We supply small machine shops and training workshops from a catalogue of machine-tending equipment. Customers want a collaborative robot arm that lifts real castings, and we want a six-axis arm of our own to go with our existing control box.

1. Volume is 800 a year. The arm should cost us no more than 6,500 euros to make, without the control box.
2. Reach is 1034 mm from the shoulder axis to the last wrist axis. It carries 16 kg, centred 96 mm beyond the tool face, and can hold it still anywhere in that reach. It also takes 20 kg at a shorter reach, which you state.
3. Repeatability is ±0.05 mm.
4. Each axis turns at least 300°, the elbow 280°. Base and shoulder reach 120°/s, the other axes 180°/s.
5. Two people must be able to lift it: 45 kg at most.
6. It stands upright on our pedestal. The top is 220 mm square, with four M8 threads on a 170 mm circle and two 8 mm pins on the same circle, midway between threads.
7. The tool face is ISO 9409-1-50-4-M6. Grippers need 24 V at 1.5 A, two digital inputs, two digital outputs, and one analogue signal each way, through an 8-pin M12 connector.
8. The operator guides the arm and stores points by hand at the tool, and sees its state from all round.
9. The control box supplies 48 V DC. Average draw is 310 W.
10. It works in coolant mist and chips: IP54, 0 to 45 °C.
11. It works beside people under ISO 10218-1. It must sense contact, have no cables outside, and not drop its load when power fails.
12. A local technician must be able to exchange a joint's drive with hand tools, without opening or readjusting the drive itself.

The designer's answer:

**What the stretched arm asks of each joint**

I start with the worst pose: arm level, wrist turned so that the load lies as far out as it can. I split the reach into 520 mm of upper arm, 400 mm of forearm and 114 mm of wrist. The tool face stands 106 mm off the last wrist centre and the load 96 mm beyond that, so the load can lie √(114² + 202²) = 232 mm from the first wrist axis, J4. That is 1152 mm from the shoulder axis, J2.

For 16 kg this gives 157 N × 1.152 m = 181 N·m at J2, 157 × 0.632 = 99 N·m at the elbow, J3, and 157 × 0.232 = 36 N·m at J4. I estimate that the arm's own weight adds 114, 34 and 3 N·m, to be confirmed by weighing. The joints must then hold about 295, 133 and 39 N·m. J5 sees about 32 N·m. J1 stands vertical and only accelerates: the load has 16 × 1.16² = 22 kg·m², and if I double that for the arm, 450 N·m still reaches 120°/s in 0.2 s.

**Six joints from one layout**

A wrist whose three axes meet in a point would be easier to compute, but its drives would have to sit back in the forearm with shafts or belts to the front. That means several kinds of drive. I let the wrist axes miss each other and use three identical joints there. J1 and J2 share a large size, and the elbow has one between. The cost aim decides this: six joints need only three sets of drawings, castings and bought parts.

The forearm could lie in line with the upper arm, but then the two would collide long before the elbow is folded 160°. I set it 138 mm to the side. With tubes of 114 and 86 mm diameter, 38 mm stays free between them. The wrist steps back again, so the tool's plane ends only 24 mm from the upper arm's.

**Gear, motor and brake**

A planetary gear with one arcminute of play would move the load 0.00029 × 1152 = 0.33 mm, far outside ±0.05 mm. I choose strain wave gears, each with a crossed roller bearing that also carries the link. The flexspline is held and the circular spline drives the output, so the motor turns the ratio plus one.

| | J1, J2 | J3 | J4 to J6 |
|---|---|---|---|
| Gear size, motor turns per joint turn | 32, 121 | 25, 101 | 20, 101 |
| Lasting / peak torque, N·m | 280 / 450 | 140 / 204 | 52 / 100 |
| Motor, W | 900 | 600 | 220 |
| Brake through the gear, N·m | 605 | 252 | 101 |

At the speeds asked and lasting torque, the joints need 586, 440 and 163 W, which leaves a quarter or more of the motors' power for gear losses. The brakes are spring-applied, 5, 2.5 and 1 N·m on the motor shaft.

J2 is 5% short of its 295 N·m for lasting load. Its gear bearing is 142 mm across in a 148 mm housing, which leaves about 3 mm of wall, so a larger gear means a larger and heavier shoulder. The brief asks for the load to be held still, and there the brake can take over from the motor: it holds 605 N·m, and the gear bears 450. So I keep this size, and the controller must limit how long the arm works at full stretch.

Contact is sensed from motor current. A torque sensor in each joint would be more sensitive, but it adds length and cost six times over.

**A drive that comes off closed**

If gear, motor and encoders were built straight into the housing, every exchange would disturb them. I make each drive a closed unit, from output flange to encoders, which is set and run in on the bench. It must be screwed to its neighbour, but the gear covers any straight screw. So fifteen screws lean outward at 45°, and a straight driver passes the gear. The housing then slides over the drive, hides these screws, and is held by twelve screws from the cap end.

The output flanges are C45 steel, since they carry screw heads, gear and seal in little depth. The rotor shafts are 42CrMo4, ground where cam and bearings sit. Motor carriers and bearing plates are turned 6061.

**Links: castings where they bend, tubes where they run straight**

At 1,600 large, 800 elbow and 2,400 wrist housings a year, milling from solid wastes most of the block. Pressure die casting can't withdraw a core from the chambers behind the port's plate. I cast housings and elbow piece in A356 by gravity, in metal dies with sand cores, and machine the seats, ports and holes. The base comes from a metal die too, with draft.

The straight links are 6061-T6 tubes, 114 × 5 and 86 × 4 mm. At J2's 450 N·m peak the upper tube's bored root, 105 mm inside, sees 450,000 / 40,800 = 11 MPa. Even with the full width of twelve countersinks taken out, the average is about 18 MPa. A notch factor of 3 makes that 54, against some 95 in fatigue; the heat-softened weld at the far end is still to be worked out.

Each tube's far end has a welded flange, screwed to the next housing from inside the tube with a long driver. The near end must stay open for that driver, so it needs another joint. The upper arm slides onto a flange already screwed to the shoulder, and twelve countersunk screws cross its wall under a rubber collar. The forearm is bonded and pinned to the elbow piece.

**Wires that twist, mist that stays out**

Hoses outside would catch people. Slip rings aren't needed for less than a full turn. The harness runs through hollow shafts with bores of 21, 16 and 12 mm, in seven plugged sections. In each joint it twists between two strain relief bushings, over 143 mm in the large joints and 88 mm in the wrists. How long the cores last at 175° each way is to be tested. Each motor's board sits under its cap and gives its heat through the encoder mount to the housing.

Each turning seam has a coated X-ring squeezed 14%, each cap a gasket squeezed 20%. A rubber button snaps into each cap and seals its own hole. Its stem ends 1 mm above a switch on the board, which lifts that joint's brake. At the tool, a silicone light ring is both status lamp and seal. The flange carries two buttons and the M12 connector, with a board behind them for the gripper's 24 V and signals.

**Building and servicing it**

Assembly runs outward from the base. At J1 and J2 the drive is screwed on, its harness plugged, the housing slid over, then the board fitted. From the elbow on, each drive is first screwed to the link beyond it, and goes with that link into the waiting housing. A cap goes on only when its board's harness sections are plugged. It fits four ways round, but only one puts the button's stem over the switch, so each button is tried afterwards, with the arm supported. The tool flange closes last.

To exchange a drive, the technician supports the arm beyond it, takes off cap, board and housing screws, draws housing and drive apart and undoes the slanted screws. From J3 on, the board's screws also hold the encoder mount, so short ones, not in the model yet, must hold it while the board is off. The drive brings its harness section along, so the far plug must be reached too. J1's lies under the base cover, so there the arm has to leave its pedestal. Forearm tube, elbow piece and J4's housing are one spare part, because of the bond.

**Check against the brief**

1. Cost: not costed; quotes must be set against the 6,500 euros before release. Shared joints, bought gears and motors, gravity castings, plain tubes and current sensing serve it.
2. Reach: met, 520 + 400 + 114 = 1034 mm. Holding 16 kg everywhere: met, at full stretch on the brake, with 295 N·m against 605 at J2 and 133 against 252 at J3, whose motor has only 5% to spare on an estimated weight. The motor holds it for good with the load up to (280 − 114) / 157 = 1.06 m from J2; beyond that it may pass through, or stand on its brake. For 20 kg the load must stay within 0.84 m of J2 and 0.54 m of J3, measured level. The gears' catalogue life is reckoned at lower mean torques than the lasting ones, so heavy cycles need a life check.
3. Repeatability: to be tested. One step of the 19-bit output encoder is 0.014 mm at 1152 mm.
4. Travel: met, 350° and 320° at the elbow. There are no hard stops; the controller guards the wires, and keeps the arm off the pedestal when the shoulder points nearly straight down. The elbow clears its corners from 25° off, as (156 + 58) / 520 = sin 24.3°. On one side at a time, a corner can also stand in the upper tube's way up to 33° off, which still leaves J2 302°. Speed: 120 and 180°/s at lasting torque if the gears lose no more than a quarter, to be tested; combined moves are planned within the supply.
5. Mass: met by estimate, about 40 kg, to be weighed.
6. Pedestal: met. The foot is 190 mm across and the socket reaches 100 mm from the axis; the cable's plug overhangs.
7. Tool face: met. Gripper supply and signals: to be tested, with 1.5 A in a warm flange.
8. Hand guiding and status: buttons and lamp are there; guiding force and brightness are to be tested.
9. Supply: 48 V met. The brakes also need a timed rail of their own, and the motors' rail 22 mF and a braking resistor; whether the existing box has these must be asked of the buyer. 310 W is 6.5 A on average, but lifted brakes take 6 × 0.125 A × 24 V = 18 W of it, so the motor rail must be planned at 6 A, to be tested on a real cycle.
10. IP54 and temperature: to be tested. Cap gaskets and collar are EPDM, which swells in a coolant's oil, so they must first change to NBR.
11. ISO 10218-1: to be assessed. No outside cables: met, but for the supply's and the gripper's own. Contact sensing: to be tested. The 38 mm between the folding tubes can trap a hand, for which ISO 13854 asks 100 mm; the controller must limit the force there, or the fold. Power failure: the brakes hold even 20 kg at full stretch, 340 N·m against 605 at J2; closing time is to be tested. Freeing a trapped person: each cap has a button that lifts its joint's brake, pressed with a fingertip and no tools; under a closed cap it would take four screws to reach. The arm sinks while one is pressed, so the button lies in a well 16 mm wide and at least 4 mm deep, where a flat hand doesn't touch it. The brake lifts only with current on its rail, which after a power cut or an emergency stop must come from a battery in the control box; whether the existing box has one is to be checked before release. Reaching the button with gloves on is to be tested.
12. Exchange of a drive: met at J1 and J2, though J1's takes the arm off its pedestal. From J3 on, only two dowels hold the encoder mount while its short screws make way for the board's; that the encoders keep their setting is to be tested.

design.py (build123d, millimetres) builds the pieces and their assembly, and ends with product, the parts list, where each made piece names the folder of its shop programs. Its other words: bodies: what moves as one, the first standing still; joins: how the copies of a body hold; joints: a tree, each at 0 in the pose drawn; couples: gears, screws, belts and cables; cables: drawn only; order: each copy with the way it comes from, and how far; show: about six seconds of the product at work; stands: false if it is held, hung or bolted down; mounted: what a wall, door or bench holds; yearly: how many are made in a year; spec: the ratings, loads, sizes and flows of such a product; drives: what moves each axis; tools: tool points with their payload; unit: two parts of one bought reducer or screw; tolerances: datums, sizes and fits that matter, by piece. Part 1 of 3:

FILE: design.py
"""Six-axis collaborative arm: 16 kg payload, 1034 mm reach.

Six joints of three sizes share one layout. In a joint's own frame z = 0 is the turning seam, +z runs
to the cap and +x to the side port. From the seam on: output flange, strain wave gear with its crossed
roller bearing, frameless motor in a carrier, brake, two encoders, drive board, cap.
From output flange to encoders it is one closed drive, which is run in on the bench. A ring of slanted
screws holds it on the neighbour's port, and the housing slides over it and hides them.
"""
from collections import namedtuple
from functools import cache
from math import cos, pi, radians, sin, sqrt, tan
from types import SimpleNamespace as Sizes

from build123d import *


# ---------------------------------------------------------------- links and pose
SHOULDER_HEIGHT, UPPER_ARM, FOREARM, WRIST_OFFSET, TOOL_OFFSET = 180, 520, 400, 159, 106
UPPER_ARM_ANGLE, FOREARM_ANGLE, WRIST_ANGLE = 36.1, 151.4, 130.3  # above level, counted from +x

# ---------------------------------------------------------------- shop standards
PITCH = {2: 0.4, 2.5: 0.45, 3: 0.5, 4: 0.7, 5: 0.8, 6: 1}
CLEARANCE = {2: 2.4, 2.5: 2.9, 3: 3.4, 4: 4.5, 5: 5.5, 6: 6.6, 8: 9}
CAP_HEAD = {2: 3.8, 2.5: 4.5, 3: 5.5, 4: 7, 5: 8.5, 6: 10}  # ISO 4762
BUTTON_HEAD = {2.5: (4.7, 1.4), 3: (5.7, 1.65)}  # ISO 7380
COUNTERSUNK_HEAD = {5: 11.2}  # ISO 10642
SLEEVE, SLEEVE_SEAT = {2.5: 4, 3: 4.5}, {2.5: 2, 3: 3}  # outside of a spacer sleeve, and how deep it is bonded into its boss
DRILL_POINT = 140
PLAY, GEAR_PLAY, BOND, PRESS, SEAL_GRIP = 0.06, 0.03, 0.06, 0.01, 0.2  # on the diameter: links' pilots, gear's pilots, bonded seats, bearing journals, rubber
CLOSE, CLOSE_BOND = 0.01, 0.02  # on the diameter: the slip fits and the bonded seats that centre gear and encoders
SEAT_PRESS, TUBE_PRESS = 0.025, 0.04  # on the diameter: the front bearing in its carrier, the cable tube in its flange
GEAR_SEAT, REGISTER, RACE_GAP = 5, 1.5, 0.1  # how far the housing takes the bearing's outer ring, and the rings the two splines; between the rings
CLOCKING = 0.2  # room round a dowel's free end: the pilot centres, the dowel only clocks
LEAD, EDGE = 0.5, 0.3  # lead-in chamfer, broken edge
SEAM, SEAL_LEAD = 0.5, 0.5  # gap at a turning seam, lead-in for its seal
RECESS = 2  # depth of a port's centring recess
SEAL_WIDTH, SKIRT, RIM_GAP, RIM_TOP = 4, 2.5, 0.3, 4.4  # lip seals without a spring; the housing's wall at the seam, and the output flange's rim inside it
SEAM_CORD, SEAM_GLAND, SEAM_GROOVE = 1.8, 1.55, (1.4, 3.4)  # the X-ring in that rim: its section, its room to the housing's bore, its groove from and to
LINK_TILT = 45  # of the screws from a drive to its neighbour, so that a straight driver passes the gear
SHOULDER_WALL, SNAP_PLAY, SNAP_LAND = 2, 0.1, 1.5  # behind the front bearing, and beside its snap rings
ORING_CORD, ORING_DEPTH, ORING_WIDTH = 1.5, 1.15, 2  # face seals behind the gear and over the base cover
MARK_WIDTH, MARK_DEPTH, MARK_REACH = 1.5, 2, 1.2  # the zero marks that face each other across each seam
CAP_LIP, GATE_FLAT, GASKET, GASKET_SET, GASKET_LAND, BOSS_LENGTH = 1.5, 0.5, 2.5, 2, 3, 18  # under the cap rings
RELEASE_HOLE, RELEASE_WELL, RELEASE_RIM, RELEASE_STEM, RELEASE_BEAD, RELEASE_SKIN = 18, 16, 22, 8, 0.8, 1  # the brake's release button in each cap
SWITCH, SWITCH_HEIGHT, SWITCH_GAP = 6, 4.3, 1  # under that button, on the drive board
CORNERS = 45  # angle of the cap screws and of the bearing plate's legs to the port
BOARD, RING_THICK, READER_GAP, READER_THICK, MOUNT, TUBE_GAP = 1.6, 1.5, 0.8, 3, 3, 1  # boards and encoders; from the cable tube's end to the mount
BUSH_SEAT, BUSH_OVAL, BARB, BUSH_JAW, BUSH_RIM, BUSH_SQUEEZE = 1.5, 2.4, 0.4, 8, 2, 0.15  # strain relief bushings: wall that they snap into, its hole's length over width
HUB, HUB_GAP, HUB_SCREW, HUB_SCREW_LENGTH, HUB_FLAT, FLAT_WIDTH = 4.5, 0.5, 2.5, 10, 0.3, 4  # encoder hubs, their set screws and the flats for these
WIRE_GAP, CLIP_WALL, CLIP_FOOT, CLIP_WIDTH, CLIP_HOLE, TIE_WIDTH = 0.2, 0.8, 5, 8, 3, 2.5  # harness and its clips

# ---------------------------------------------------------------- boards and their sockets
# A socket with its plug in: width, length behind the mouth, length of plug in front of it, height; pegs: distance of the two that hold it.
PEG_HOLE, PEG_BACK = 3, 4.7
SOCKETS = {
    "Power link socket": Sizes(width=18.7, back=10, plug=8, height=7.4, pegs=7.7, part="Micro-Fit 3.0 socket 43045-1000 with keyed plug, 8.5 A a pin", grams=5),
    "Power motor socket": Sizes(width=39.7, back=10, plug=8, height=5.6, pegs=28.7, pins=12, pitch=3, part="Micro-Fit 3.0 socket 43650-1200 with keyed plug, 8.5 A a pin", grams=7),
    "Flat motor socket": Sizes(width=16, back=7.7, plug=1, height=2.2, pins=6, pitch=2, part="Pico-Lock 2.0 socket 205338-0006 with keyed plug, 5.5 A a pin", grams=1),
    "Flat power socket": Sizes(width=12, back=7.7, plug=1, height=2.2, part="Pico-Lock 2.0 socket 205338-0004 with keyed plug, 5.5 A a pin", grams=0.7),
    "Flat signal socket": Sizes(width=11.3, back=6.2, plug=1, height=2, part="Pico-Lock 1.5 socket 504050-0591 with keyed plug, 3 A a pin", grams=0.5),
    "Two-pin socket": Sizes(width=5.8, back=4.1, plug=2, height=4.3, part="JST GH socket SM02B with keyed plug, 1 A", grams=0.3),
    "Tool socket": Sizes(width=15.8, back=4.1, plug=2, height=4.3, part="JST GH socket SM10B with keyed plug, 1 A a pin", grams=0.8),
    "Encoder socket": Sizes(width=13.3, back=4.1, plug=2, height=4.3, part="JST GH socket SM08B with keyed plug, 1 A", grams=0.7),
}
# Each use of a socket: its kind, the middle of its mouth, and the way that it faces.
# Beyond J3 the link has two small plugs, which pass the cable tubes one after the other.
ARM_BOARD = Sizes(d=94, flat=36, hole=19, circle=85, screw=3, gap=3, pad=(60, 12, 17.7), wire=2.6, lead=1.6, notch=12, bend=8, release=(-20, -20), sockets={
    "side": ("Power link socket", 36, 0, 0), "centre": ("Power link socket", -17.5, 0, 0), "motor": ("Power motor socket", 0, 36, 90),
    "brake": ("Two-pin socket", -14, -35.3, 270), "encoder": ("Encoder socket", 8, -35.3, 270)})
WRIST_BOARD = Sizes(d=71, flat=31, hole=13, circle=64, screw=2.5, gap=2, pad=(42, 11, 14.5), wire=1.8, lead=1.2, notch=8, bend=6.5, release=(-16, -16), sockets={
    "side": ("Flat power socket", 30.5, -7, 0), "side signal": ("Flat signal socket", 30.5, 7, 0), "centre": ("Flat power socket", -7.5, -2, 0), "centre signal": ("Flat signal socket", 7.5, 2, 180),
    "motor": ("Flat motor socket", 0, 30.5, 90), "brake": ("Two-pin socket", -10, -30.3, 270), "encoder": ("Encoder socket", 5, -30.3, 270)})
TOOL_BOARD = Sizes(d=56, hole=13, circle=48, screw=2.5, gap=2, pad=(12, 10, -20), wire=1.8, bend=6.5, sockets={
    "centre": ("Flat power socket", -2, -7, 90), "centre signal": ("Flat signal socket", 10.5, -1, 180),
    "tool": ("Tool socket", -13, 3, 0), "guide": ("Two-pin socket", 20.5, 8, 180), "teach": ("Two-pin socket", -4, 14, 300)})

# ---------------------------------------------------------------- the three joint sizes
Bolts = namedtuple("Bolts", "size circle count length grip")  # grip: how far a screw enters its thread
Snap = namedtuple("Snap", "thick wall depth")  # a snap ring's section, and the depth of its groove
LARGE = Sizes(
    name="Large", front_d=148, rear_d=149.5, front=95, rear=82, port=88, port_d=148, blend=10,
    ring_width=12, ring_height=5.5, cap_wall=3, cap_bolts=Bolts(3, 138, 4, 16, 5.6),
    bore=143, port_plate=16, port_hole=44, recess=116, bulkhead=9,  # inside of the housing
    gear=32, ratio=120, gear_d=142, race_d=118, race_width=25, inner_width=19, roller=6, spline_d=110, spline_width=15, cup_d=81, brim=4, brim_bore=112, oring_d=115,  # gear
    output_bolts=Bolts(5, 100, 16, 30, 8.5), link_bolts=Bolts(5, 101, 16, 20, 9), housing_bolts=Bolts(5, 132, 12, 30, 9), dowel=5, output_dowel=24, carrier_dowel=20,
    flange=10, hub=11, tube_d=25, tube_bore=21, end_d=30, drive_d=38, flats=35, rotor_bore=45,  # output flange and shafts
    bearing=("6808", 40, 52, 7), tube_bearing=("6705", 25, 32, 4), snap=Snap(1.5, 2.3, 0.6), nose_seal=37, shaft_seal=55,
    stator_d=104, stator_bore=66, stack=30, end_turns=6, watts=900, carrier_d=118, carrier_flange=8, floor=4,  # motor
    plate=8, spring=1.5, plate_bolts=Bolts(3, 110, 4, 16, 7), brake_d=90, brake_width=20, brake_nm=5, brake_bolts=Bolts(4, 80, 3, 20, 7),
    output_ring=(36, 46), motor_ring=(50, 62), window=56, board=ARM_BOARD, wire=ARM_BOARD.wire, leg_circle=110,
    rated=280, peak=450, speed=120,
    grams=dict(outer=940, inner=740, spline=390, flexspline=270, generator=400, stator=1250, rotor=420, brake=760, disc=90, bearing=33, tube_bearing=7))
MEDIUM = Sizes(
    name="Elbow", front_d=116, rear_d=117, front=76, rear=70, port=68, port_d=114, blend=8,
    ring_width=12, ring_height=5, cap_wall=3, cap_bolts=Bolts(3, 105, 4, 16, 5.6),
    bore=110.6, port_plate=15, port_hole=34, recess=92, bulkhead=7,  # inside of the housing
    gear=25, ratio=100, gear_d=110, race_d=92, race_width=20, inner_width=12.5, roller=5, spline_d=85, spline_width=12, cup_d=63.5, brim=3.5, brim_bore=85, oring_d=88,  # gear
    output_bolts=Bolts(4, 77, 16, 25, 6.5), link_bolts=Bolts(4, 77, 16, 20, 8), housing_bolts=Bolts(4, 102, 12, 25, 8), dowel=4, output_dowel=20, carrier_dowel=16,
    flange=9, hub=10, tube_d=20, tube_bore=16, end_d=25, drive_d=29, flats=27, rotor_bore=35,  # output flange and shafts
    bearing=("6806", 30, 42, 7), tube_bearing=("6704", 20, 27, 4), snap=Snap(1.5, 2.3, 0.6), nose_seal=32, shaft_seal=45,
    stator_d=80, stator_bore=50, stack=24, end_turns=5, watts=600, carrier_d=92, carrier_flange=6.5, floor=3.5,  # motor
    plate=8, spring=1.5, plate_bolts=Bolts(2.5, 85, 4, 16, 7), brake_d=70, brake_width=17, brake_nm=2.5, brake_bolts=Bolts(3, 62, 3, 16, 6),
    output_ring=(31, 41), motor_ring=(45, 57), window=44, board=ARM_BOARD, wire=WRIST_BOARD.wire, leg_circle=ARM_BOARD.circle,
    rated=140, peak=204, speed=180,
    grams=dict(outer=450, inner=330, spline=190, flexspline=135, generator=200, stator=600, rotor=190, brake=390, disc=45, bearing=26, tube_bearing=6))
SMALL = Sizes(
    name="Wrist", front_d=88, rear_d=90, front=59, rear=50, port=55, port_d=87, blend=7,
    ring_width=8.5, ring_height=3.5, cap_wall=2, cap_bolts=Bolts(2.5, 81, 4, 12, 4.7),
    bore=82.8, port_plate=11.5, port_hole=26, recess=72, bulkhead=6,  # inside of the housing
    gear=20, ratio=100, gear_d=82, race_d=70.5, race_width=15, inner_width=7.5, roller=3, spline_d=68, spline_width=8, cup_d=51, brim=3, brim_bore=66, oring_d=67,  # compact gear
    output_bolts=Bolts(3, 60, 16, 18, 4.5), link_bolts=Bolts(3, 59, 16, 16, 5.5), housing_bolts=Bolts(3, 76, 12, 18, 4), dowel=3, output_dowel=16, carrier_dowel=14,
    flange=7, hub=8, tube_d=15, tube_bore=12, end_d=20, drive_d=24, flats=22, rotor_bore=28,  # output flange and shafts
    bearing=("6705", 25, 32, 4), tube_bearing=("6702", 15, 21, 4), snap=Snap(1.2, 1.5, 0.5), nose_seal=26, shaft_seal=35,
    stator_d=60, stator_bore=38, stack=16, end_turns=4, watts=220, carrier_d=69.4, carrier_flange=5, floor=2.5,  # motor
    plate=5, spring=1, plate_bolts=Bolts(2, 64, 4, 10, 4), brake_d=51, brake_width=13, brake_nm=1, brake_bolts=Bolts(2.5, 44, 3, 12, 4.5),
    output_ring=(25, 35), motor_ring=(39, 49), window=34, board=WRIST_BOARD, wire=WRIST_BOARD.wire, leg_circle=WRIST_BOARD.circle,
    rated=52, peak=100, speed=180,
    grams=dict(outer=160, inner=90, spline=85, flexspline=55, generator=90, stator=230, rotor=62, brake=150, disc=18, bearing=7, tube_bearing=4))
PLATE_SCREW_ANGLE, BRAKE_SCREW_ANGLE, CARTRIDGE_SCREW_ANGLE, CARRIER_DOWEL_ANGLE, CARRIER_DOWEL_SEAT = 22.5, 30, 15, 195, 3
READER_SCREW, READER_ANGLES = 2.5, (215, 325)
MOUNT_DOWEL, MOUNT_DOWEL_LENGTH, MOUNT_DOWEL_SEAT, MOUNT_DOWEL_ANGLES = 2, 6, 3.5, (142, 218)
LONG_SCREW, SHORT_SCREW, LEG_GRIP = 12, 8, 5.4  # through board and mount, or through one of them

for s in (LARGE, MEDIUM, SMALL):  # the levels of the stack, from the seam to the cap
    s.length = s.front + s.rear
    s.z_race = s.flange + s.spline_width
    s.z_brim = s.z_race + s.race_width
    s.z_carrier = s.z_brim + s.brim
    s.z_bulkhead = s.z_carrier + s.carrier_flange
    s.z_heads = s.z_bulkhead + s.bulkhead
    s.z_floor = s.z_carrier + s.floor
    s.z_shoulder = s.z_floor - SHOULDER_WALL
    s.z_front_bearing = s.z_shoulder - s.bearing[3]
    s.z_snap = s.z_front_bearing - s.snap.thick - SNAP_PLAY
    s.z_seal = s.z_snap - SNAP_LAND - SEAL_WIDTH
    s.z_stack = s.z_floor + 1 + s.end_turns
    s.z_windings = s.z_stack + s.stack + s.end_turns
    s.plate_pilot = s.bearing[3] + 2 * s.spring + 0.5 - s.plate
    s.z_plate = s.z_windings + 1 + s.plate_pilot
    s.z_rear_bearing = s.z_plate - s.plate_pilot
    s.z_brake = s.z_plate + s.plate
    s.z_tail = s.z_brake + s.brake_width
    s.z_hub = s.z_tail + HUB_GAP
    s.z_output_hub = s.z_hub + HUB + HUB_GAP
    s.z_rings = s.z_output_hub + HUB
    s.z_reader = s.z_rings + RING_THICK + READER_GAP
    s.z_mount = s.z_reader + READER_THICK
    s.z_tube_end = s.z_mount + MOUNT - BUSH_SEAT - TUBE_GAP
    s.z_tube_bearing = s.z_tube_end - s.tube_bearing[3]
    s.z_board = s.z_mount + MOUNT + s.board.gap
    s.z_rebate = s.length - s.cap_wall - GASKET_SET
    s.z_sleeve = s.z_rebate - SLEEVE_SEAT[s.cap_bolts.size]
    s.mount_flat = max(s.board.flat, round(s.leg_circle / 2 * cos(radians(CORNERS))) + 5)
    s.reader_bore, s.reader_circle, s.reader_d = s.tube_bearing[2] + 3, s.motor_ring[1] + 2, s.motor_ring[1] + 8
    s.leg_bore = max(s.brake_d + 2, s.reader_d + 1)
    s.lead_radius = s.brake_d / 2 + s.board.lead / 2 + 0.6
    s.seam_bore = s.front_d - 2 * SKIRT
    s.rim_d = s.seam_bore - 2 * RIM_GAP
    s.bush_width = s.tube_bore - BUSH_OVAL
    s.body_d = s.carrier_d - 0.4
    s.register_d = s.cup_d + 4
    s.z_cartridge_heads = s.z_bulkhead - s.plate_bolts.size - EDGE
    s.cartridge_bolts = s.plate_bolts._replace(circle=s.housing_bolts.circle, count=3, grip=s.z_brim - s.z_cartridge_heads + s.plate_bolts.length)

# ---------------------------------------------------------------- base
BASE_D, BASE_RIM, BASE_CONE, BASE_HEIGHT = 190, 14, 72, SHOULDER_HEIGHT - LARGE.front
FOOT_BOLT, FOOT_CIRCLE, FOOT_PIN, FOOT_PIN_DEPTH = 8, 170, 8, 10  # four M8 and two pins
FOOT_SEAT, FOOT_SEAT_DEPTH = 17, 0.5  # spot faces for ISO 7089 M8 washers
POCKET_TIP, POCKET_ANGLE, POCKET_RADIUS, DRAFT = 75.5, 50, 4, 1.5
BASE_BORE, COVER_SEAT, COVER_DEPTH, COVER_THICK, COVER_ORING, COVER_BOLTS = 136, 158, 4, 2, 139, Bolts(3, 148, 8, 8, 6)
INLET_HEIGHT, INLET_FACE, INLET_SEAT, INLET_THREAD, INLET_PITCH = 38, 80, 28, 20, 1.5  # at the back
COVER_D = COVER_SEAT - 1
EARTH_BOLT, EARTH_ANGLE, EARTH_BOSS, EARTH_LEVEL, LUG_THICK = Bolts(4, 122, 1, 8, 7), 135, 20, 28, 1

# ---------------------------------------------------------------- tubes, collar and elbow piece
UPPER_D, UPPER_WALL, FOREARM_D, FOREARM_WALL = 114, 5, 86, 4
TUBE_SEAT, WELD_BEVEL, WELD_LAND = 1, 2, 1  # a tube's ends are bored this much over its inside; each flank of the weld's groove, and the wall less its depth
UPPER_SPAN = UPPER_ARM - LARGE.port - MEDIUM.port
ROOT_D, ROOT_THICK, ROOT_SLEEVE, ROOT_BORE, ROOT_BOLTS = 142, 10, 25, 88, Bolts(5, 126, 12, 20, 10)  # under the collar
ROOT_SLEEVE_D = UPPER_D - 2 * UPPER_WALL + TUBE_SEAT - PLAY
CROSS_BOLTS, CROSS_LEVEL = Bolts(5, UPPER_D, 12, 12, 7.5), 12  # countersunk screws through the tube into the root flange's sleeve
ROOT_DOWEL_LENGTH, KEY_LENGTH, KEY_LEVEL, KEY_SLOT, KEY_CORNER = 16, 12, 4, 7.5, 2  # the dowel to the port, and the one that keys the tube
UPPER_END = Sizes(tube=UPPER_D, wall=UPPER_WALL, thick=10.5, bolts=Bolts(5, 86, 12, 20, 7.5), recess=100, hole=60, dowel=4, dowel_length=12)
FOREARM_END = Sizes(tube=FOREARM_D, wall=FOREARM_WALL, thick=8.5, bolts=SMALL.output_bolts._replace(length=16, grip=5.5), recess=SMALL.recess, hole=36, dowel=3, dowel_length=10)
COLLAR_D, COLLAR_BAND, COLLAR_LENGTH, COLLAR_NOSE, COLLAR_WALL, COLLAR_BEAD = 148, 16, 32, 126, 3, (3, 7, 0.8)
ELBOW_REACH, ELBOW_FULLNESS = 80, 2.25
FOREARM_PLANE = WRIST_OFFSET - SMALL.front - SMALL.port
ELBOW_RISE = LARGE.port + LARGE.front - MEDIUM.front - FOREARM_PLANE
ELBOW_WALL, ELBOW_PLATE, SPIGOT_LENGTH, SPIGOT_BORE = 5, 14, 40, 69
FOREARM_SPAN = FOREARM - ELBOW_REACH - SMALL.port
SPIGOT_PIN, SPIGOT_PIN_LENGTH = 6, 8  # across the forearm's bonded joint, at the back

# ---------------------------------------------------------------- tool end
TOOL_RIM, LIGHT_WIDTH, TOOL_D, TOOL_SHOULDER, TOOL_LENGTH = 7.5, 4, 78, 40.5, TOOL_OFFSET - SMALL.front
ISO_SPIGOT, ISO_RECESS, ISO_DEPTH, ISO_CIRCLE, ISO_THREAD, ISO_PIN = 63, 31.5, 6, 50, 6, 6  # ISO 9409-1-50-4-M6
TOOL_BOLTS, TOOL_DOWEL, TOOL_DOWEL_LENGTH, TOOL_DOWEL_ANGLE = Bolts(4, 67, 6, 30, 5.8), 3, 8, 200
TOOL_BORE, TOOL_FLOOR, ADAPTER_HUB = 58, 34, 73.5
ADAPTER_ANGLE = 82  # of the drive's dowel and the first board screw, clear of flange screws and slanted threads
LIGHT_ANGLES, LIGHT_FAN, LED_CIRCLE, LED_PITCH, LED_ROOM = range(0, 360, 60), 26, 50, 3.3, 1.2  # a light guide between each two screws, under its red, green and blue LED
GUIDE_MOUTH, GUIDE_PLAY, GUIDE_THROAT, SLOT_FLOOR, SLOT_END, SLOT_CORNER = 3.4, 0.1, 2, 9, 20, 3  # the guides, and the adapter's slots for them
LEAD_LOOPS = (15, 28.5), (17, 30.5), (19, 32.5)  # radius and level at which the slack of each lead lies in the tool flange
BUTTON_LEVEL, BUTTON_FACE, BUTTON_SEAT, BUTTON_THREAD, BUTTON_PITCH = 26.5, 36.5, 14, 12, 1
BUTTON_ANGLES, TOOL_SOCKET_ANGLE = (0, 120), 180  # the second button and the socket are at the back
TOOL_HUB, LIGHT_SQUEEZE = TOOL_RIM + LIGHT_WIDTH, 0.8
TOOL_BOARD_BOLTS = Bolts(TOOL_BOARD.screw, TOOL_BOARD.circle, 3, 8, 4.4)
TOOL_BOARD_LEVEL = TOOL_HUB + RECESS + TOOL_BOARD.gap


# ================================================================ drawing aids
def polar(circle, count, first=0):
    """Points evenly spaced on a circle of that diameter."""
    return [(circle / 2 * cos(a), circle / 2 * sin(a)) for a in (radians(first + 360 * k / count) for k in range(count))]


def level(z, way=1):
    """A face at height z that looks up or down."""
    return Plane((0, 0, z), (1, 0, 0), (0, 0, way))


def radial(angle, radius, z):
    """A face that looks outward from the z axis."""
    out = Vector(cos(radians(angle)), sin(radians(angle)))
    return Plane(out * radius + Vector(0, 0, z), (0, 0, 1), out)


def contour(corners):
    """A turned outline as (radius, z, centre of the arc that ends there).

    A corner is (diameter, z); a third figure chamfers it, or rounds it if negative.
    """
    points, out = [Vector(c[0] / 2, c[1]) for c in corners], []
    for k, corner in enumerate(corners):
        here = points[k]
        if len(corner) == 2:
            out.append((here.X, here.Y, None))
            continue
        back, on = (points[k - 1] - here).normalized(), (points[(k + 1) % len(points)] - here).normalized()
        half = radians(back.get_angle(on)) / 2
        leg = corner[2] if corner[2] > 0 else -corner[2] / tan(half)
        centre = here + (back + on).normalized() * (leg / cos(half))
        a, b = here + back * leg, here + on * leg
        out += [(a.X, a.Y, None), (b.X, b.Y, (centre.X, centre.Y) if corner[2] < 0 else None)]
    return out


def section(corners):
    """The half section of a round piece, as a sketch on the XZ plane."""
    path = contour(corners)
    with BuildSketch(Plane.XZ) as sketch:
        with BuildLine():
            for before, (r, z, centre) in zip(path[-1:] + path, path):
                a, b = Vector(before[:2]), Vector(r, z)
                if centre:
                    c = Vector(centre)
                    ThreePointArc(a, c + (a + b - c * 2).normalized() * (a - c).length, b)
                else:
                    Line(a, b)
        make_face()
    return sketch.sketch


def ring_outline(bore, d, z0, z1, edge=0):
    """A plain ring, with its four edges broken if wanted."""
    return [(*c, edge) if edge else c for c in ((bore, z0), (d, z0), (d, z1), (bore, z1))]


# kind: "drill", "flat" (flat bottom), "tap" or "ream"; through: the hole opens on the far side; sink: diameter of a 90 degree countersink.
Holes = namedtuple("Holes", "kind d depth face spots through pitch sink", defaults=(False, None, None))


def tapped(bolts, face, first, through=0):
    """Threads for a ring of screws: blind, the tap goes 1.7 pitches past the screw's tip."""
    return Holes("tap", bolts.size, through or round(bolts.grip + 1.7 * PITCH[bolts.size], 1), face, polar(bolts.circle, bolts.count, first), bool(through))


def cleared(bolts, face, first, depth):
    return Holes("drill", CLEARANCE[bolts.size], depth, face, polar(bolts.circle, bolts.count, first), True)


def pilot_hole(holes):
    """Diameter and depth of the drill, which goes ahead of a tap or reamer."""
    if holes.kind in ("drill", "flat"):
        return holes.d, holes.depth
    if holes.kind == "ream":
        return holes.d - 0.2, holes.depth + 0.6
    pitch = holes.pitch or PITCH[holes.d]
    return holes.d - pitch, holes.depth + 1.6 * pitch


def cut_holes(*groups):
    """Cuts groups of holes into the part that is being built; blind ones end in the drill's point."""
    for holes in groups:
        shape = [(0, 0), (holes.d, 0), (holes.d, -holes.depth), (0, -holes.depth)]
        if holes.kind != "flat" and not holes.through:
            d, depth = pilot_hole(holes)
            shape[3:] = [(d, -holes.depth), (d, -depth)] * (d < holes.d) + [(0, -depth - d / 2 / tan(radians(DRILL_POINT / 2)))]
        if holes.sink:
            shape[1:2] = [(holes.sink, 0), (holes.d, (holes.d - holes.sink) / 2)]
        tool = Solid.revolve(Face(Wire.make_polygon([(d / 2, 0, z) for d, z in shape])), 360, Axis.Z)
        add([holes.face * Pos(x, y) * tool for x, y in holes.spots], mode=Mode.SUBTRACT)


def between(bolts):
    """Screws stand half a step off the dowel, which lies on the x axis."""
    return 180 / bolts.count


def clocking_hole(dowel, depth, face, circle, angle=0, through=False):
    return Holes("drill", dowel + CLOCKING, depth, face, polar(circle, 1, angle), through)


def port_dowel_hole(face, bolts, dowel):
    """In the floor of a port's recess."""
    return clocking_hole(dowel, dowel + 2, face.offset(-RECESS), bolts.circle)


def link_angles(s):
    """The slanted screws stand between those of the gear; the dowel takes the first place of their ring."""
    return [360 * k / s.link_bolts.count for k in range(1, s.link_bolts.count)]


def link_face(s, angle, rise, port=Plane.XY):
    """A face square to a slanted screw, that far along it from the floor of the port's recess."""
    return Plane(port.location * Rot(0, 0, angle) * Pos(s.link_bolts.circle / 2, 0, -RECESS) * Rot(0, LINK_TILT, 0) * Pos(0, 0, rise))


def link_threads(s, port):
    """The slanted threads in a port that carries a drive of that size."""
    bolts, lead = s.link_bolts, s.link_bolts.size / 2 * tan(radians(LINK_TILT))
    return [tapped(bolts._replace(grip=bolts.grip + lead), link_face(s, angle, lead, port), 0)._replace(spots=[(0, 0)]) for angle in link_angles(s)]


def recess_outline(d, hole, depth):
    """The room of a centring recess and its cable hole, below z = 0."""
    return [(0, 0), (d + 2 * LEAD, 0), (d, -LEAD), (d, -RECESS), (hole, -RECESS), (hole, -depth), (0, -depth)]


def port_recess(face, d, hole, depth):
    return face * Solid.revolve(section(recess_outline(d, hole, depth)).face(), 360, Axis.Z)


# face: where the mark is cut; d: the rim's diameter.
Mark = namedtuple("Mark", "face d angle")


def zero_mark(mark):
    """The room of a round-ended notch in a rim."""
    with BuildPart() as notch:
        with BuildSketch(mark.face):
            with PolarLocations(mark.d / 2, 1, mark.angle):
                SlotOverall(2 * MARK_REACH, MARK_WIDTH)
        extrude(amount=-MARK_DEPTH)
    return notch.part


# ================================================================ housings
@cache
def tee_skin(front_d, rear_d, front, length, port, port_d, blend, stock=0):
    """A slightly tapered barrel and its side port, with a blend that is tight in the crotches and wide on the flanks."""
    def radius(z):
        return (front_d + (rear_d - front_d) * z / length) / 2

    steps, rows = 72, []
    for k in range(steps):
        a = 2 * pi * (k + 3.5) / steps
        outward = Vector(0, sin(a), cos(a))
        y, z = port_d / 2 * sin(a), front + port_d / 2 * cos(a)
        crease = Vector(sqrt(radius(z) ** 2 - y * y), y, z)
        leg = min(blend * (0.4 + 0.9 * sin(a) ** 2), 0.8 * crease.X)
        normal = Vector(crease.X, y).normalized()
        away = normal.cross(outward).normalized().cross(normal)
        foot = crease + away * leg
        foot = Vector(foot.X, foot.Y).normalized() * radius(foot.Z) + Vector(0, 0, foot.Z)
        top = crease + Vector(leg, 0, 0)
        rows.append([foot * (1 - t) ** 2 + crease * 2 * t * (1 - t) + top * t * t for t in (0, 0.25, 0.5, 0.75, 1)] + [Vector(port + stock, y, z)])
    loops = [Wire([Edge.make_spline(loop, periodic=True, parameters=list(range(steps + 1)))]) for loop in zip(*rows)]
    z0, z1 = SEAM - stock, length + stock
    barrel = Solid.make_cone(radius(z0), radius(z1), z1 - z0, Plane((0, 0, z0), (-1, 0.3, 0), (0, 0, 1)))
    wall = barrel.faces().filter_by(GeomType.CONE)[0].make_holes(loops[:1])
    fillet_faces, port_faces = Shell.make_loft(loops[:5]).faces(), Shell.make_loft(loops[4:], ruled=True).faces()
    return Solid(Shell([wall, *barrel.faces().filter_by(GeomType.PLANE), *fillet_faces, *port_faces, Face(loops[5])]))


def housing_skin(s, stock=0):
    return tee_skin(s.front_d, s.rear_d, s.front, s.length, s.port, s.port_d, s.blend, stock)


def port_face(s):
    return radial(0, s.port, s.front)


def port_pattern(s):
    """What a housing's port takes: the dowel's circle with any straight screws on it, recess and dowel."""
    return (UPPER_END.bolts, UPPER_END.recess, UPPER_END.dowel) if s is MEDIUM else (FOREARM_END.bolts if s is SMALL else s.output_bolts, s.recess, s.dowel)


def boss_width(s):
    return notch_width(s) + 2 * GASKET_LAND + 1


def cap_bosses(s, stock=0):
    """Four bosses for the cap screws, with a land for the gasket all round each notch, drawn out to the wall so that they leave the core box."""
    with BuildPart() as bosses:
        with BuildSketch(level(s.length - BOSS_LENGTH)):
            for x, y in polar(s.cap_bolts.circle, 4, CORNERS):
                with Locations((x, y + 8 * (1 if y > 0 else -1))):
                    SlotCenterToCenter(16, boss_width(s), rotation=90)
        extrude(amount=BOSS_LENGTH + stock)
    return bosses.part


def housing_room(s, stock=0):
    """The inside: barrel, seat for the gear, bulkhead ring, and port chambers to both sides of its web; with stock, as it is cast."""
    bore, pilot, z0, z1 = s.bore - 2 * stock, s.carrier_d - 2 * stock, s.z_bulkhead - stock, s.z_heads + 1
    seat, z_seat = s.gear_d + GEAR_PLAY, s.z_brim - GEAR_SEAT
    as_cast = [(bore, 0), (bore, z0, -2), (pilot, z0)]
    mouth = s.seam_bore + 2 * SEAL_LEAD
    machined = [(mouth, 0), (mouth, SEAM), (s.seam_bore, SEAM + SEAL_LEAD / tan(radians(30))), (s.seam_bore, z_seat), (seat, z_seat), (seat, z0), (pilot, z0, LEAD)]
    with BuildPart() as room:
        revolve(section([(0, 0), *(as_cast if stock else machined), (pilot, z1), (s.bore, z1, -2), (s.bore, s.length), (0, s.length)]), Axis.Z)
        with BuildSketch(Plane.YZ) as chambers:
            with Locations((0, s.front)):
                Circle(s.port_d / 2 - 4.5)
            with Locations((0, s.z_bulkhead - 2)):
                Rectangle(s.port_d, s.bulkhead + 3.5, align=(Align.CENTER, Align.MIN), mode=Mode.SUBTRACT)
            fillet(chambers.vertices().filter_by(lambda v: v.Y < s.z_heads + 2), 3)
        pockets = extrude(amount=s.port - s.port_plate, mode=Mode.PRIVATE)
        add([pocket.fillet(2, pocket.faces().sort_by(Axis.X)[-1].edges()) for pocket in pockets.solids()])
        add(cap_bosses(s), mode=Mode.SUBTRACT)
    return room.part


def housing_holes(s):
    """Holes by the side that they are cut from."""
    bolts, _, dowel = port_pattern(s)
    port = [port_dowel_hole(port_face(s), bolts, dowel)]
    if s is LARGE:  # besides a drive, this port takes the upper arm's root flange, and a wrist's port the forearm's end flange
        port += [tapped(ROOT_BOLTS, port_face(s), between(ROOT_BOLTS)), clocking_hole(s.dowel, s.dowel + 2, port_face(s), ROOT_BOLTS.circle)]
    else:
        port += [tapped(bolts, port_face(s).offset(-RECESS), between(bolts))]
    seats, under, caps = s.housing_bolts, level(s.z_bulkhead, -1), s.cap_bolts
    dowel_top = s.z_brim - CARRIER_DOWEL_SEAT + s.carrier_dowel
    return dict(
        cap=[Holes("flat", CAP_HEAD[seats.size] + 0.5, 4, level(s.z_heads + 4), polar(seats.circle, seats.count)),
             Holes("flat", SLEEVE[caps.size] + 0.05, SLEEVE_SEAT[caps.size], level(s.z_rebate), polar(caps.circle, caps.count, CORNERS)), tapped(caps, level(s.z_sleeve), CORNERS)],
        seam=[cleared(seats, under, 0, s.bulkhead), clocking_hole(s.dowel, dowel_top + 0.7 - s.z_bulkhead, under, seats.circle, -CARRIER_DOWEL_ANGLE)],
        port=port, slanted=[] if s is MEDIUM else link_threads(s, port_face(s)))


def housing_marks(s):
    """One in the seam's rim, opposite the port. A port that carries a joint has the other half of that joint's pair."""
    marks = dict(seam=Mark(level(SEAM, -1), s.front_d, 180))
    return marks if s is MEDIUM else {**marks, "port": Mark(port_face(s), s.port_d, 180)}


def board_way(s):
    """The bore between the cap bosses, which the drive board passes."""
    return s.board.d + 1


@cache
def housing(name):
    s = SIZES[name]
    with BuildPart() as part:
        add(housing_skin(s))
        add(housing_room(s), mode=Mode.SUBTRACT)
        with Locations(level(s.length)):
            Hole(s.rear_d / 2 - CAP_LIP, s.length - s.z_rebate)  # rebate for gasket and cap
            Hole(board_way(s) / 2, BOSS_LENGTH + 1)
        add(port_recess(port_face(s), port_pattern(s)[1], s.port_hole, s.port_plate + 2), mode=Mode.SUBTRACT)
        for groups in housing_holes(s).values():
            cut_holes(*groups)
        add([zero_mark(mark) for mark in housing_marks(s).values()], mode=Mode.SUBTRACT)
    return part.part


def make_housing(s):
    return housing(s.name)


SIZES = {s.name: s for s in (LARGE, MEDIUM, SMALL)}


# ================================================================ caps
def cap_ring_outline(s):
    bore = s.rear_d - 2 * s.ring_width
    return [(bore, 0, EDGE), (s.rear_d, 0, EDGE), (s.rear_d, s.ring_height - s.ring_width / 10, -0.35 * s.ring_height), (bore + 3, s.ring_height), (bore, s.ring_height, EDGE)]


def cap_screw_seat(s):
    return s.z_sleeve + s.cap_bolts.length - s.cap_bolts.grip - s.length


def cap_ring_holes(s):
    top, bolts = level(s.ring_height), s.cap_bolts
    return [Holes("flat", BUTTON_HEAD[bolts.size][0] + 0.4, s.ring_height - cap_screw_seat(s), top, polar(bolts.circle, 4, CORNERS)), cleared(bolts, top, CORNERS, s.ring_height)]


def make_cap_ring(s):
    """Seats on the housing's lip and on four sleeves, and clamps the cap onto its gasket."""
    with BuildPart() as part:
        revolve(section(cap_ring_outline(s)), Axis.Z)
        cut_holes(*cap_ring_holes(s))
    return part.part


def cap_rim_d(s):
    return s.rear_d - 2 * CAP_LIP - 0.5


def notch_width(s):
    return SLEEVE[s.cap_bolts.size] + 0.3


def sleeve_notches(s):
    """Four notches in the rims of cap and gasket; the gasket seals inside them."""
    with BuildSketch() as notches:
        with PolarLocations(s.cap_bolts.circle / 2 + 5, 4, CORNERS):
            SlotCenterToCenter(10, notch_width(s))
    return notches.sketch


def make_cap(s):
    crown, lean = s.rear_d - 2 * s.ring_width - 0.4, 2 * tan(radians(2)) * s.ring_height
    inner, under = crown - 1.4 * s.cap_wall, s.ring_height - s.cap_wall
    with BuildPart() as part:
        revolve(section([(0, under), (inner - lean, under, -0.5), (inner, -s.cap_wall, -0.8), (cap_rim_d(s), -s.cap_wall), (cap_rim_d(s) - 0.2, 0),
                         (crown, 0, -EDGE), (crown - lean, s.ring_height, -0.5), (0, s.ring_height)]), Axis.Z)
        split(bisect_by=Plane.YZ.offset(cap_rim_d(s) / 2 - GATE_FLAT), keep=Keep.BOTTOM)  # room for the gate's stub
        extrude(sleeve_notches(s), -s.cap_wall, mode=Mode.SUBTRACT)
        cut_holes(Holes("drill", RELEASE_HOLE, s.cap_wall, level(s.ring_height), [s.board.release], True))
    return part.part


def make_release_button(s):
    """Snaps into the cap from outside. A fingertip in its well pushes the stem onto the board's switch, which lifts the brake."""
    top, under, bead = s.ring_height, s.ring_height - s.cap_wall, RELEASE_HOLE + 2 * RELEASE_BEAD
    neck, floor, end = RELEASE_HOLE + SEAL_GRIP, under - 2 * RELEASE_SKIN, s.z_board + BOARD + SWITCH_HEIGHT + SWITCH_GAP - s.length
    with BuildPart() as part:
        revolve(section([(0, end), (RELEASE_STEM, end), (RELEASE_STEM, floor), (RELEASE_WELL + 1, floor), (bead, under - LEAD), (bead, under), (neck, under), (neck, top),
                         (RELEASE_RIM, top), (RELEASE_RIM, top + RELEASE_SKIN, EDGE), (RELEASE_WELL, top + RELEASE_SKIN), (RELEASE_WELL, floor + RELEASE_SKIN), (0, floor + RELEASE_SKIN)]), Axis.Z)
    return part.part


def gasket_bore(s):
    return s.cap_bolts.circle - notch_width(s) - 2 * GASKET_LAND


def make_gasket(s):
    with BuildPart() as part:
        revolve(section(ring_outline(gasket_bore(s), cap_rim_d(s), 0, GASKET)), Axis.Z)
        extrude(sleeve_notches(s), GASKET, mode=Mode.SUBTRACT)
    return part.part


# ================================================================ made pieces inside a joint, all
def output_flange_outline(s):
    """Its rim carries the seam seal; the cone above the rim is square to the slanted screws."""
    pilot, hub, spline, top, stop = s.recess - PLAY, s.tube_d + 7, s.spline_d + GEAR_PLAY, s.flange + RECESS, BUSH_SEAT - s.hub
    crest = s.spline_d + 4
    foot = crest + 2 * (top - RIM_TOP) / tan(radians(LINK_TILT))
    return [(0, -s.hub), (hub, -s.hub, LEAD), (hub, -RECESS), (pilot, -RECESS, LEAD), (pilot, SEAM), (s.rim_d, SEAM, EDGE), (s.rim_d, RIM_TOP, EDGE), (foot, RIM_TOP), (crest, top),
            (spline, top, LEAD), (spline, s.flange), (s.nose_seal, s.flange, LEAD), (s.nose_seal, s.flange - SEAL_WIDTH), (s.tube_d, s.flange - SEAL_WIDTH, EDGE), (s.tube_d, stop), (0, stop)]


# d: the diameter that it is cut into; floor: its own.
Groove = namedtuple("Groove", "d floor z0 z1")


def groove_room(groove):
    beyond = groove.d + (1 if groove.d > groove.floor else -1)
    return section(ring_outline(*sorted((groove.floor, beyond)), groove.z0, groove.z1))


def seam_groove(s):
    return Groove(s.rim_d, s.seam_bore - 2 * SEAM_GLAND, *SEAM_GROOVE)


def link_seat(s, angle):
    return link_face(s, angle, s.link_bolts.length - s.link_bolts.grip)


def link_holes(s, angle):
    """Counterbore and hole for one slanted screw."""
    bolts, seat = s.link_bolts, link_seat(s, angle)
    return [Holes("flat", CAP_HEAD[bolts.size] + EDGE, bolts.size, seat.offset(bolts.size), [(0, 0)]),
            Holes("drill", CLEARANCE[bolts.size], bolts.length - bolts.grip + CLEARANCE[bolts.size] / 2, seat, [(0, 0)], True)]


def output_screw_seat(s):
    return s.z_race + s.output_bolts.grip - s.output_bolts.length


def output_flange_holes(s):
    """The gear's screws go in from the port's side, with their heads sunk, so that the flange closes the gear last."""
    bolts, under, depth = s.output_bolts, level(-RECESS, -1), s.flange + RECESS
    return [Holes("flat", CAP_HEAD[bolts.size] + 0.5, output_screw_seat(s) + RECESS, under, polar(bolts.circle, bolts.count, between(bolts))),
            cleared(bolts, under, between(bolts), depth), Holes("ream", s.dowel, depth, under, polar(bolts.circle, 1), True)]


def bush_hole(s, z, play=0):
    """The oval hole that keeps a strain relief bushing from turning."""
    with BuildSketch(level(z)) as hole:
        SlotOverall(s.tube_bore - play, s.bush_width - play, rotation=90)
    return hole.sketch


def make_output_flange(s):
    """Closes the gear, centres it on the neighbour's port, and carries the cable tube and two seals. The tube is pressed in down to the hub's end wall, which also holds the harness."""
    with BuildPart() as part:
        revolve(section(output_flange_outline(s)), Axis.Z)
        revolve(groove_room(seam_groove(s)), Axis.Z, mode=Mode.SUBTRACT)
        extrude(bush_hole(s, -s.hub), BUSH_SEAT, mode=Mode.SUBTRACT)
        cut_holes(*output_flange_holes(s), *(holes for angle in link_angles(s) for holes in link_holes(s, angle)))
    return part.part


def cable_tube_outline(s):
    seat, journal, start = s.tube_d + TUBE_PRESS, s.tube_d - CLOSE, BUSH_SEAT - s.hub
    return [(s.tube_bore, start, EDGE), (seat, start, EDGE), (seat, s.z_stack), (journal, s.z_stack + 1), (journal, s.z_tube_end, EDGE), (s.tube_bore, s.z_tube_end, LEAD)]


def hub_screw_seats(s):
    """The flats that the hubs' set screws bear on."""
    return dict(motor=radial(0, s.end_d / 2 - HUB_FLAT, s.z_hub + HUB / 2), output=radial(0, s.tube_d / 2 - HUB_FLAT, s.z_output_hub + HUB / 2))


def make_cable_tube(s):
    """Shields the wires from the rotor, and brings the output's angle back to the encoder."""
    with BuildPart() as part:
        revolve(section(cable_tube_outline(s)), Axis.Z)
        with BuildSketch(hub_screw_seats(s)["output"]):
            Rectangle(FLAT_WIDTH, s.tube_d)
        extrude(amount=HUB_FLAT, mode=Mode.SUBTRACT)
    return part.part


def shaft_seats(s):
    """The ground diameters from nose to tail, with from and to. Cam and bearings are pressed on, so they run true; retaining compound under the cam helps it bear the gear's thrust."""
    journal, nose = s.bearing[1] + PRESS, s.flange + 0.5
    return dict(nose=(s.end_d, s.flange - SEAL_WIDTH + 1, nose), cam=(s.drive_d + 2 * PRESS, nose, s.z_race), land=(s.bearing[1] - 0.1, s.z_race, s.z_front_bearing),
                front=(journal, s.z_front_bearing, s.z_shoulder), rear=(journal, s.z_rear_bearing, s.z_brake), tail=(s.end_d - CLOSE, s.z_tail, s.z_hub + HUB))


def rotor_shaft_outline(s):
    (_, z_nose, z_cam), (cam, *_), (land, *_), (journal, *_), _, (tail, _, z_end) = shaft_seats(s).values()
    bore, seat, collar, drive = s.tube_d + 2, s.rotor_bore - BOND, s.rotor_bore + 4, s.drive_d - BOND
    return [(bore, z_nose, EDGE), (s.end_d, z_nose, LEAD), (s.end_d, z_cam), (cam, z_cam, EDGE), (cam, s.z_race), (land, s.z_race, 0.2), (land, s.z_front_bearing),
            (journal, s.z_front_bearing), (journal, s.z_shoulder), (seat, s.z_shoulder), (seat, s.z_stack - 2, -0.5), (collar, s.z_stack - 2, EDGE), (collar, s.z_stack), (seat, s.z_stack, -0.5),
            (seat, s.z_rear_bearing, EDGE), (journal, s.z_rear_bearing), (journal, s.z_brake, EDGE), (drive, s.z_brake), (drive, s.z_tail, EDGE),
            (tail, s.z_tail), (tail, z_end, EDGE), (bore, z_end, EDGE)]

def shaft_flats(s):
    """From and to, for the flats that drive the wave generator and the brake disc."""
    return [(s.flange, s.z_race), (s.z_brake, s.z_hub)]


def snap_grooves(s):
    """In the shaft and in the carrier, for the two snap rings that shut the front bearing in."""
    _, bore, d, _ = s.bearing
    return dict(shaft=Groove(bore, bore - 2 * s.snap.depth, s.z_snap, s.z_front_bearing), carrier=Groove(d, d + 2 * s.snap.depth, s.z_snap, s.z_front_bearing))


def make_rotor_shaft(s):
    with BuildPart() as part:
        revolve(section(rotor_shaft_outline(s)), Axis.Z)
        revolve(groove_room(snap_grooves(s)["shaft"]), Axis.Z, mode=Mode.SUBTRACT)
        for z0, z1 in shaft_flats(s):
            with BuildSketch(level(z0)):
                Rectangle(s.rotor_bore, s.rotor_bore)
                Rectangle(s.rotor_bore, s.flats - BOND, mode=Mode.SUBTRACT)
            extrude(amount=z1 - z0, mode=Mode.SUBTRACT)
        with BuildSketch(hub_screw_seats(s)["motor"]):
            Rectangle(HUB, s.end_d)
        extrude(amount=HUB_FLAT, mode=Mode.SUBTRACT)
    return part.part


def carrier_outline(s):
    """Pilot, flange face and bearing seat all open toward the gear, so that one chucking cuts them."""
    _, bore, d, _ = s.bearing
    seat, stator, rim, boss, shoulder = d - SEAT_PRESS, s.stator_d + BOND, s.gear_d - 0.2, s.shaft_seal + 7, d - (d - bore) / 4
    z_pilot, z_web = s.z_carrier - s.brim + 1, s.z_seal + SEAL_WIDTH
    return [(s.shaft_seal, s.z_seal, LEAD), (boss, s.z_seal, LEAD), (boss, z_pilot), (s.brim_bore, z_pilot, LEAD), (s.brim_bore, s.z_carrier),
            (rim, s.z_carrier, EDGE), (rim, s.z_bulkhead, LEAD), (s.body_d, s.z_bulkhead), (s.body_d, s.z_plate, EDGE),
            (stator, s.z_plate, EDGE), (stator, s.z_stack), (s.stator_d - 2, s.z_stack), (s.stator_d - 2, s.z_floor, -1), (shoulder, s.z_floor, EDGE),
            (shoulder, s.z_shoulder), (seat, s.z_shoulder), (seat, z_web, EDGE), (s.shaft_seal, z_web)]


def carrier_holes(s):
    under, bolts = level(s.z_carrier, -1), s.cartridge_bolts
    return dict(
        gear=[cleared(s.housing_bolts, under, 0, s.carrier_flange), cleared(bolts, under, -CARTRIDGE_SCREW_ANGLE, s.carrier_flange),
              Holes("ream", s.dowel, s.carrier_flange, under, polar(s.housing_bolts.circle, 1, -CARRIER_DOWEL_ANGLE), True)],
        plate=[tapped(s.plate_bolts, level(s.z_plate), PLATE_SCREW_ANGLE),
               Holes("flat", CAP_HEAD[bolts.size] + EDGE, s.z_bulkhead - s.z_cartridge_heads, level(s.z_bulkhead), polar(bolts.circle, bolts.count, CARTRIDGE_SCREW_ANGLE))])


def make_motor_carrier(s):
    """A cup for stator, front bearing and seal. A dowel and three sunk screws hold it and the flexspline on the bearing's outer ring, until the housing's screws clamp all three."""
    with BuildPart() as part:
        revolve(section(carrier_outline(s)), Axis.Z)
        revolve(groove_room(snap_grooves(s)["carrier"]), Axis.Z, mode=Mode.SUBTRACT)
        revolve(section(ring_outline(s.oring_d, s.oring_d + 2 * ORING_WIDTH, s.z_carrier, s.z_carrier + ORING_DEPTH)), Axis.Z, mode=Mode.SUBTRACT)
        for groups in carrier_holes(s).values():
            cut_holes(*groups)
    return part.part


def bearing_plate_outline(s):
    _, bore, d, width = s.bearing
    seat, pilot, hole, z_back, rim = d + CLOSE, s.stator_d + BOND, bore + 3, s.z_rear_bearing + width + s.spring, s.z_brake + 1
    return [(seat, s.z_rear_bearing, EDGE), (pilot, s.z_rear_bearing, EDGE), (pilot, s.z_plate), (s.body_d, s.z_plate, EDGE), (s.body_d, s.z_mount, EDGE), (s.leg_bore, s.z_mount, EDGE),
            (s.leg_bore, rim), (s.brake_d + PLAY, rim, EDGE), (s.brake_d + PLAY, s.z_brake), (hole, s.z_brake), (hole, z_back), (seat, z_back)]


def leg_bolts(s):
    """The screws that hold the encoder mount; where the board has the same circle, they hold that too."""
    return Bolts(s.board.screw, s.leg_circle, 4, LONG_SCREW if s.board.circle == s.leg_circle else SHORT_SCREW, LEG_GRIP)


def mount_dowel_spots(s):
    return [polar(s.leg_circle, 1, angle)[0] for angle in MOUNT_DOWEL_ANGLES]


def bearing_plate_holes(s):
    seat, top = level(s.z_plate, -1), level(s.z_mount)
    return dict(
        motor=[cleared(s.plate_bolts, seat, -PLATE_SCREW_ANGLE, s.plate + 1), tapped(s.brake_bolts, seat.offset(s.plate_pilot), -BRAKE_SCREW_ANGLE, through=s.plate + s.plate_pilot)],
        legs=[tapped(leg_bolts(s), top, CORNERS), Holes("ream", MOUNT_DOWEL, MOUNT_DOWEL_SEAT, top, mount_dowel_spots(s))])


def lead_notch(s):
    """Width and inner end of the notch for the motor's leads."""
    return s.board.notch, s.lead_radius - 4


def make_bearing_plate(s):
    """Takes rear bearing and brake. Its four legs carry the encoder mount, and lead the board's heat to carrier and housing."""
    width, inner = lead_notch(s)
    with BuildPart() as part:
        revolve(section(bearing_plate_outline(s)), Axis.Z)
        with BuildSketch(level(s.z_brake + 1)):
            Rectangle(s.carrier_d, s.window)
            Rectangle(s.window, s.carrier_d)
        extrude(amount=s.z_mount - s.z_brake, mode=Mode.SUBTRACT)
        for groups in bearing_plate_holes(s).values():
            cut_holes(*groups)
        with BuildSketch(level(s.z_rear_bearing)):
            with Locations((0, inner + s.carrier_d / 2)):
                SlotOverall(s.carrier_d, width, rotation=90)
        extrude(amount=s.plate_pilot + s.plate + 1, mode=Mode.SUBTRACT)
    return part.part


def motor_hub_outline(s):
    bore, d = s.motor_ring
    dish, z_dish, top = s.output_ring[1] + 2, s.z_hub + HUB, s.z_rings + 1
    return [(s.end_d, s.z_hub, EDGE), (d, s.z_hub, EDGE), (d, s.z_rings), (bore - CLOSE_BOND, s.z_rings), (bore - CLOSE_BOND, top, EDGE), (dish, top), (dish, z_dish), (s.end_d, z_dish, EDGE)]


def motor_hub_holes(s):
    """The set screw's thread, deep in its hole, and a way for the key to the output hub's screw."""
    rim, way = s.motor_ring[1] / 2, CLEARANCE[HUB_SCREW]
    own, other = radial(0, rim, s.z_hub + HUB / 2), radial(0, rim, s.z_output_hub + HUB / 2)
    return [Holes("drill", way, rim - s.end_d / 2 - HUB_SCREW_LENGTH, own, [(0, 0)]), Holes("tap", HUB_SCREW, rim - s.end_d / 2 + EDGE, own, [(0, 0)], True),
            Holes("drill", way, rim - s.output_ring[1] / 2, other, [(0, 0)], True)]


def make_motor_hub(s):
    """Carries the motor's encoder ring. Both hubs slide on their shafts until a gauge on the legs gives the air gap, and are then locked."""
    with BuildPart() as part:
        revolve(section(motor_hub_outline(s)), Axis.Z)
        cut_holes(*motor_hub_holes(s))
    return part.part


def output_hub_outline(s):
    (bore, d), top = s.output_ring, s.z_rings + 1
    return [(s.tube_d, s.z_output_hub, EDGE), (d, s.z_output_hub, EDGE), (d, s.z_rings), (bore - CLOSE_BOND, s.z_rings), (bore - CLOSE_BOND, top, EDGE), (s.tube_d, top, EDGE)]


def output_hub_holes(s):
    rim = s.output_ring[1] / 2
    return [Holes("tap", HUB_SCREW, rim - s.tube_d / 2 + EDGE, radial(0, rim, s.z_output_hub + HUB / 2), [(0, 0)], True)]


def make_output_hub(s):
    with BuildPart() as part:
        revolve(section(output_hub_outline(s)), Axis.Z)
        cut_holes(*output_hub_holes(s))
    return part.part


def flatted_disc(d, flat):
    """A disc with flats toward the port and to both sides, where wires pass."""
    with BuildSketch() as sketch:
        Circle(d / 2)
        with Locations((flat, 0)):
            Rectangle(2 * d, 2 * flat, align=(Align.MAX, Align.CENTER), mode=Mode.INTERSECT)
    return sketch.sketch


def reader_spots(s):
    return [polar(s.reader_circle, 1, angle)[0] for angle in READER_ANGLES]


def mount_outline(s):
    d, end, shoulder = s.tube_bearing[2], s.z_tube_bearing - s.z_mount, s.z_tube_end - s.z_mount
    seat, boss, relief = d + CLOSE_BOND, s.reader_bore - GEAR_PLAY, d - 2
    return [(seat, end, EDGE), (boss, end, EDGE), (boss, 0), (s.body_d, 0, EDGE), (s.body_d, MOUNT, EDGE), (0, MOUNT),
            (0, MOUNT - BUSH_SEAT), (relief, MOUNT - BUSH_SEAT), (relief, shoulder), (seat, shoulder)]


def clip_spot(s):
    return s.mount_flat - CLIP_HOLE, EDGE + CLIP_WIDTH / 2


def mount_holes(s):
    top, board = level(MOUNT), s.board
    holes = [cleared(leg_bolts(s), top, CORNERS, MOUNT), Holes("drill", CLEARANCE[READER_SCREW], MOUNT, top, reader_spots(s), True), Holes("ream", MOUNT_DOWEL, MOUNT, top, mount_dowel_spots(s), True),
             Holes("drill", CLIP_HOLE, MOUNT, top, [clip_spot(s)], True)]
    if board.circle != s.leg_circle:
        holes.append(Holes("tap", board.screw, MOUNT, top, polar(board.circle, 4, CORNERS), True))
    return holes


def make_encoder_mount(s):
    """Its boss centres both the reader and the bearing of the cable tube. The drive board above gives its heat to it."""
    with BuildPart() as part:
        revolve(section(mount_outline(s)), Axis.Z)
        extrude(flatted_disc(s.carrier_d, s.mount_flat), MOUNT + READER_THICK, both=True, mode=Mode.INTERSECT)
        extrude(bush_hole(s, MOUNT), -BUSH_SEAT, mode=Mode.SUBTRACT)
        cut_holes(*mount_holes(s))
    return part.part


BOARD_HOLE = {2.5: 2.7, 3: 3.2}


def make_drive_board(s):
    board = s.board
    with BuildPart() as part:
        extrude(flatted_disc(board.d, board.flat), BOARD)
        Hole(board.hole / 2)
        with PolarLocations(board.circle / 2, 4, CORNERS):
            Hole(BOARD_HOLE[board.screw] / 2)
        for use, (kind, *_) in board.sockets.items():
            if pegs := getattr(SOCKETS[kind], "pegs", 0):
                with Locations(*(socket_place(board, use, 0) * Pos(-PEG_BACK, side * pegs / 2) for side in (1, -1))):
                    Hole(PEG_HOLE / 2)
    return part.part


# ================================================================ base
def base_room_outline(top=BASE_HEIGHT - LARGE.port_plate):
    return [(0, 0), (BASE_BORE, 0), (BASE_BORE - 2 * top * tan(radians(2)), top, -5), (0, top)]


def base_room():
    """The inside, with a boss for the earth lug."""
    with BuildPart() as room:
        revolve(section(base_room_outline()), Axis.Z)
        with BuildSketch(level(EARTH_LEVEL)):
            with PolarLocations(EARTH_BOLT.circle / 2 + EARTH_BOSS / 4, 1, EARTH_ANGLE):
                SlotCenterToCenter(EARTH_BOSS / 2, EARTH_BOSS / 1.5)
        extrude(amount=BASE_HEIGHT - EARTH_LEVEL, taper=-DRAFT, mode=Mode.SUBTRACT)
    return room.part


def base_pockets():
    """Four V-shaped pockets for the heads of the foot bolts."""
    reach = BASE_D / 2 - POCKET_TIP + 8
    with BuildPart() as pockets:
        with BuildSketch(level(BASE_RIM)) as plan:
            with PolarLocations(POCKET_TIP, 4, CORNERS):
                Polygon((0, 0), (reach, -reach * tan(radians(POCKET_ANGLE))), (reach, reach * tan(radians(POCKET_ANGLE))), align=None)
            fillet(plan.vertices(), POCKET_RADIUS)
        extrude(amount=BASE_CONE - BASE_RIM, taper=-DRAFT)
    return pockets.part


def base_outline(stock=0):
    lean = 2 * tan(radians(DRAFT))
    return [(0, -stock), (BASE_D + lean * stock, -stock), (BASE_D - lean * BASE_RIM, BASE_RIM, -8), (LARGE.front_d + lean * (BASE_HEIGHT - BASE_CONE), BASE_CONE, -12),
            (LARGE.front_d - lean * stock, BASE_HEIGHT + stock), (0, BASE_HEIGHT + stock)]


BASE_PORT = level(BASE_HEIGHT).rotated((0, 0, 90))


def base_holes():
    foot, inlet = level(0, -1), radial(90, INLET_FACE, INLET_HEIGHT)
    return dict(
        foot=[Holes("drill", CLEARANCE[FOOT_BOLT], BASE_RIM + 1, foot, polar(FOOT_CIRCLE, 4, CORNERS), True), Holes("ream", FOOT_PIN, FOOT_PIN_DEPTH, foot, polar(FOOT_CIRCLE, 2)),
              tapped(COVER_BOLTS, level(COVER_DEPTH, -1), 22.5), tapped(EARTH_BOLT, level(EARTH_LEVEL, -1), -EARTH_ANGLE)],
        top=[port_dowel_hole(BASE_PORT, LARGE.output_bolts, LARGE.dowel)], slanted=link_threads(LARGE, BASE_PORT),
        seats=[Holes("flat", FOOT_SEAT, BASE_CONE - BASE_RIM + FOOT_SEAT_DEPTH, level(BASE_CONE), polar(FOOT_CIRCLE, 4, CORNERS))],
        inlet=[Holes("flat", INLET_SEAT, 14, inlet.offset(14), [(0, 0)]), Holes("tap", INLET_THREAD, 16, inlet, [(0, 0)], True, INLET_PITCH)])


BASE_MARK = Mark(level(BASE_HEIGHT), LARGE.front_d, 90)


def make_base():
    with BuildPart() as part:
        revolve(section(base_outline()), Axis.Z)
        add(base_room(), mode=Mode.SUBTRACT)
        add(base_pockets(), mode=Mode.SUBTRACT)
        with Locations(level(0, -1)):
            Hole(COVER_SEAT / 2, COVER_DEPTH)
        revolve(section(ring_outline(COVER_ORING, COVER_ORING + 2 * ORING_WIDTH, COVER_DEPTH, COVER_DEPTH + ORING_DEPTH)), Axis.Z, mode=Mode.SUBTRACT)
        add(port_recess(level(BASE_HEIGHT), LARGE.recess, LARGE.port_hole, LARGE.port_plate + 1), mode=Mode.SUBTRACT)
        for groups in base_holes().values():
            cut_holes(*groups)
        add(zero_mark(BASE_MARK), mode=Mode.SUBTRACT)
    return part.part


def base_cover_holes():
    return [cleared(COVER_BOLTS, level(COVER_THICK), -22.5, COVER_THICK)]


def make_base_cover():
    with BuildPart() as part:
        Cylinder(COVER_D / 2, COVER_THICK, align=(Align.CENTER, Align.CENTER, Align.MIN))
        cut_holes(*base_cover_holes())
    return part.part
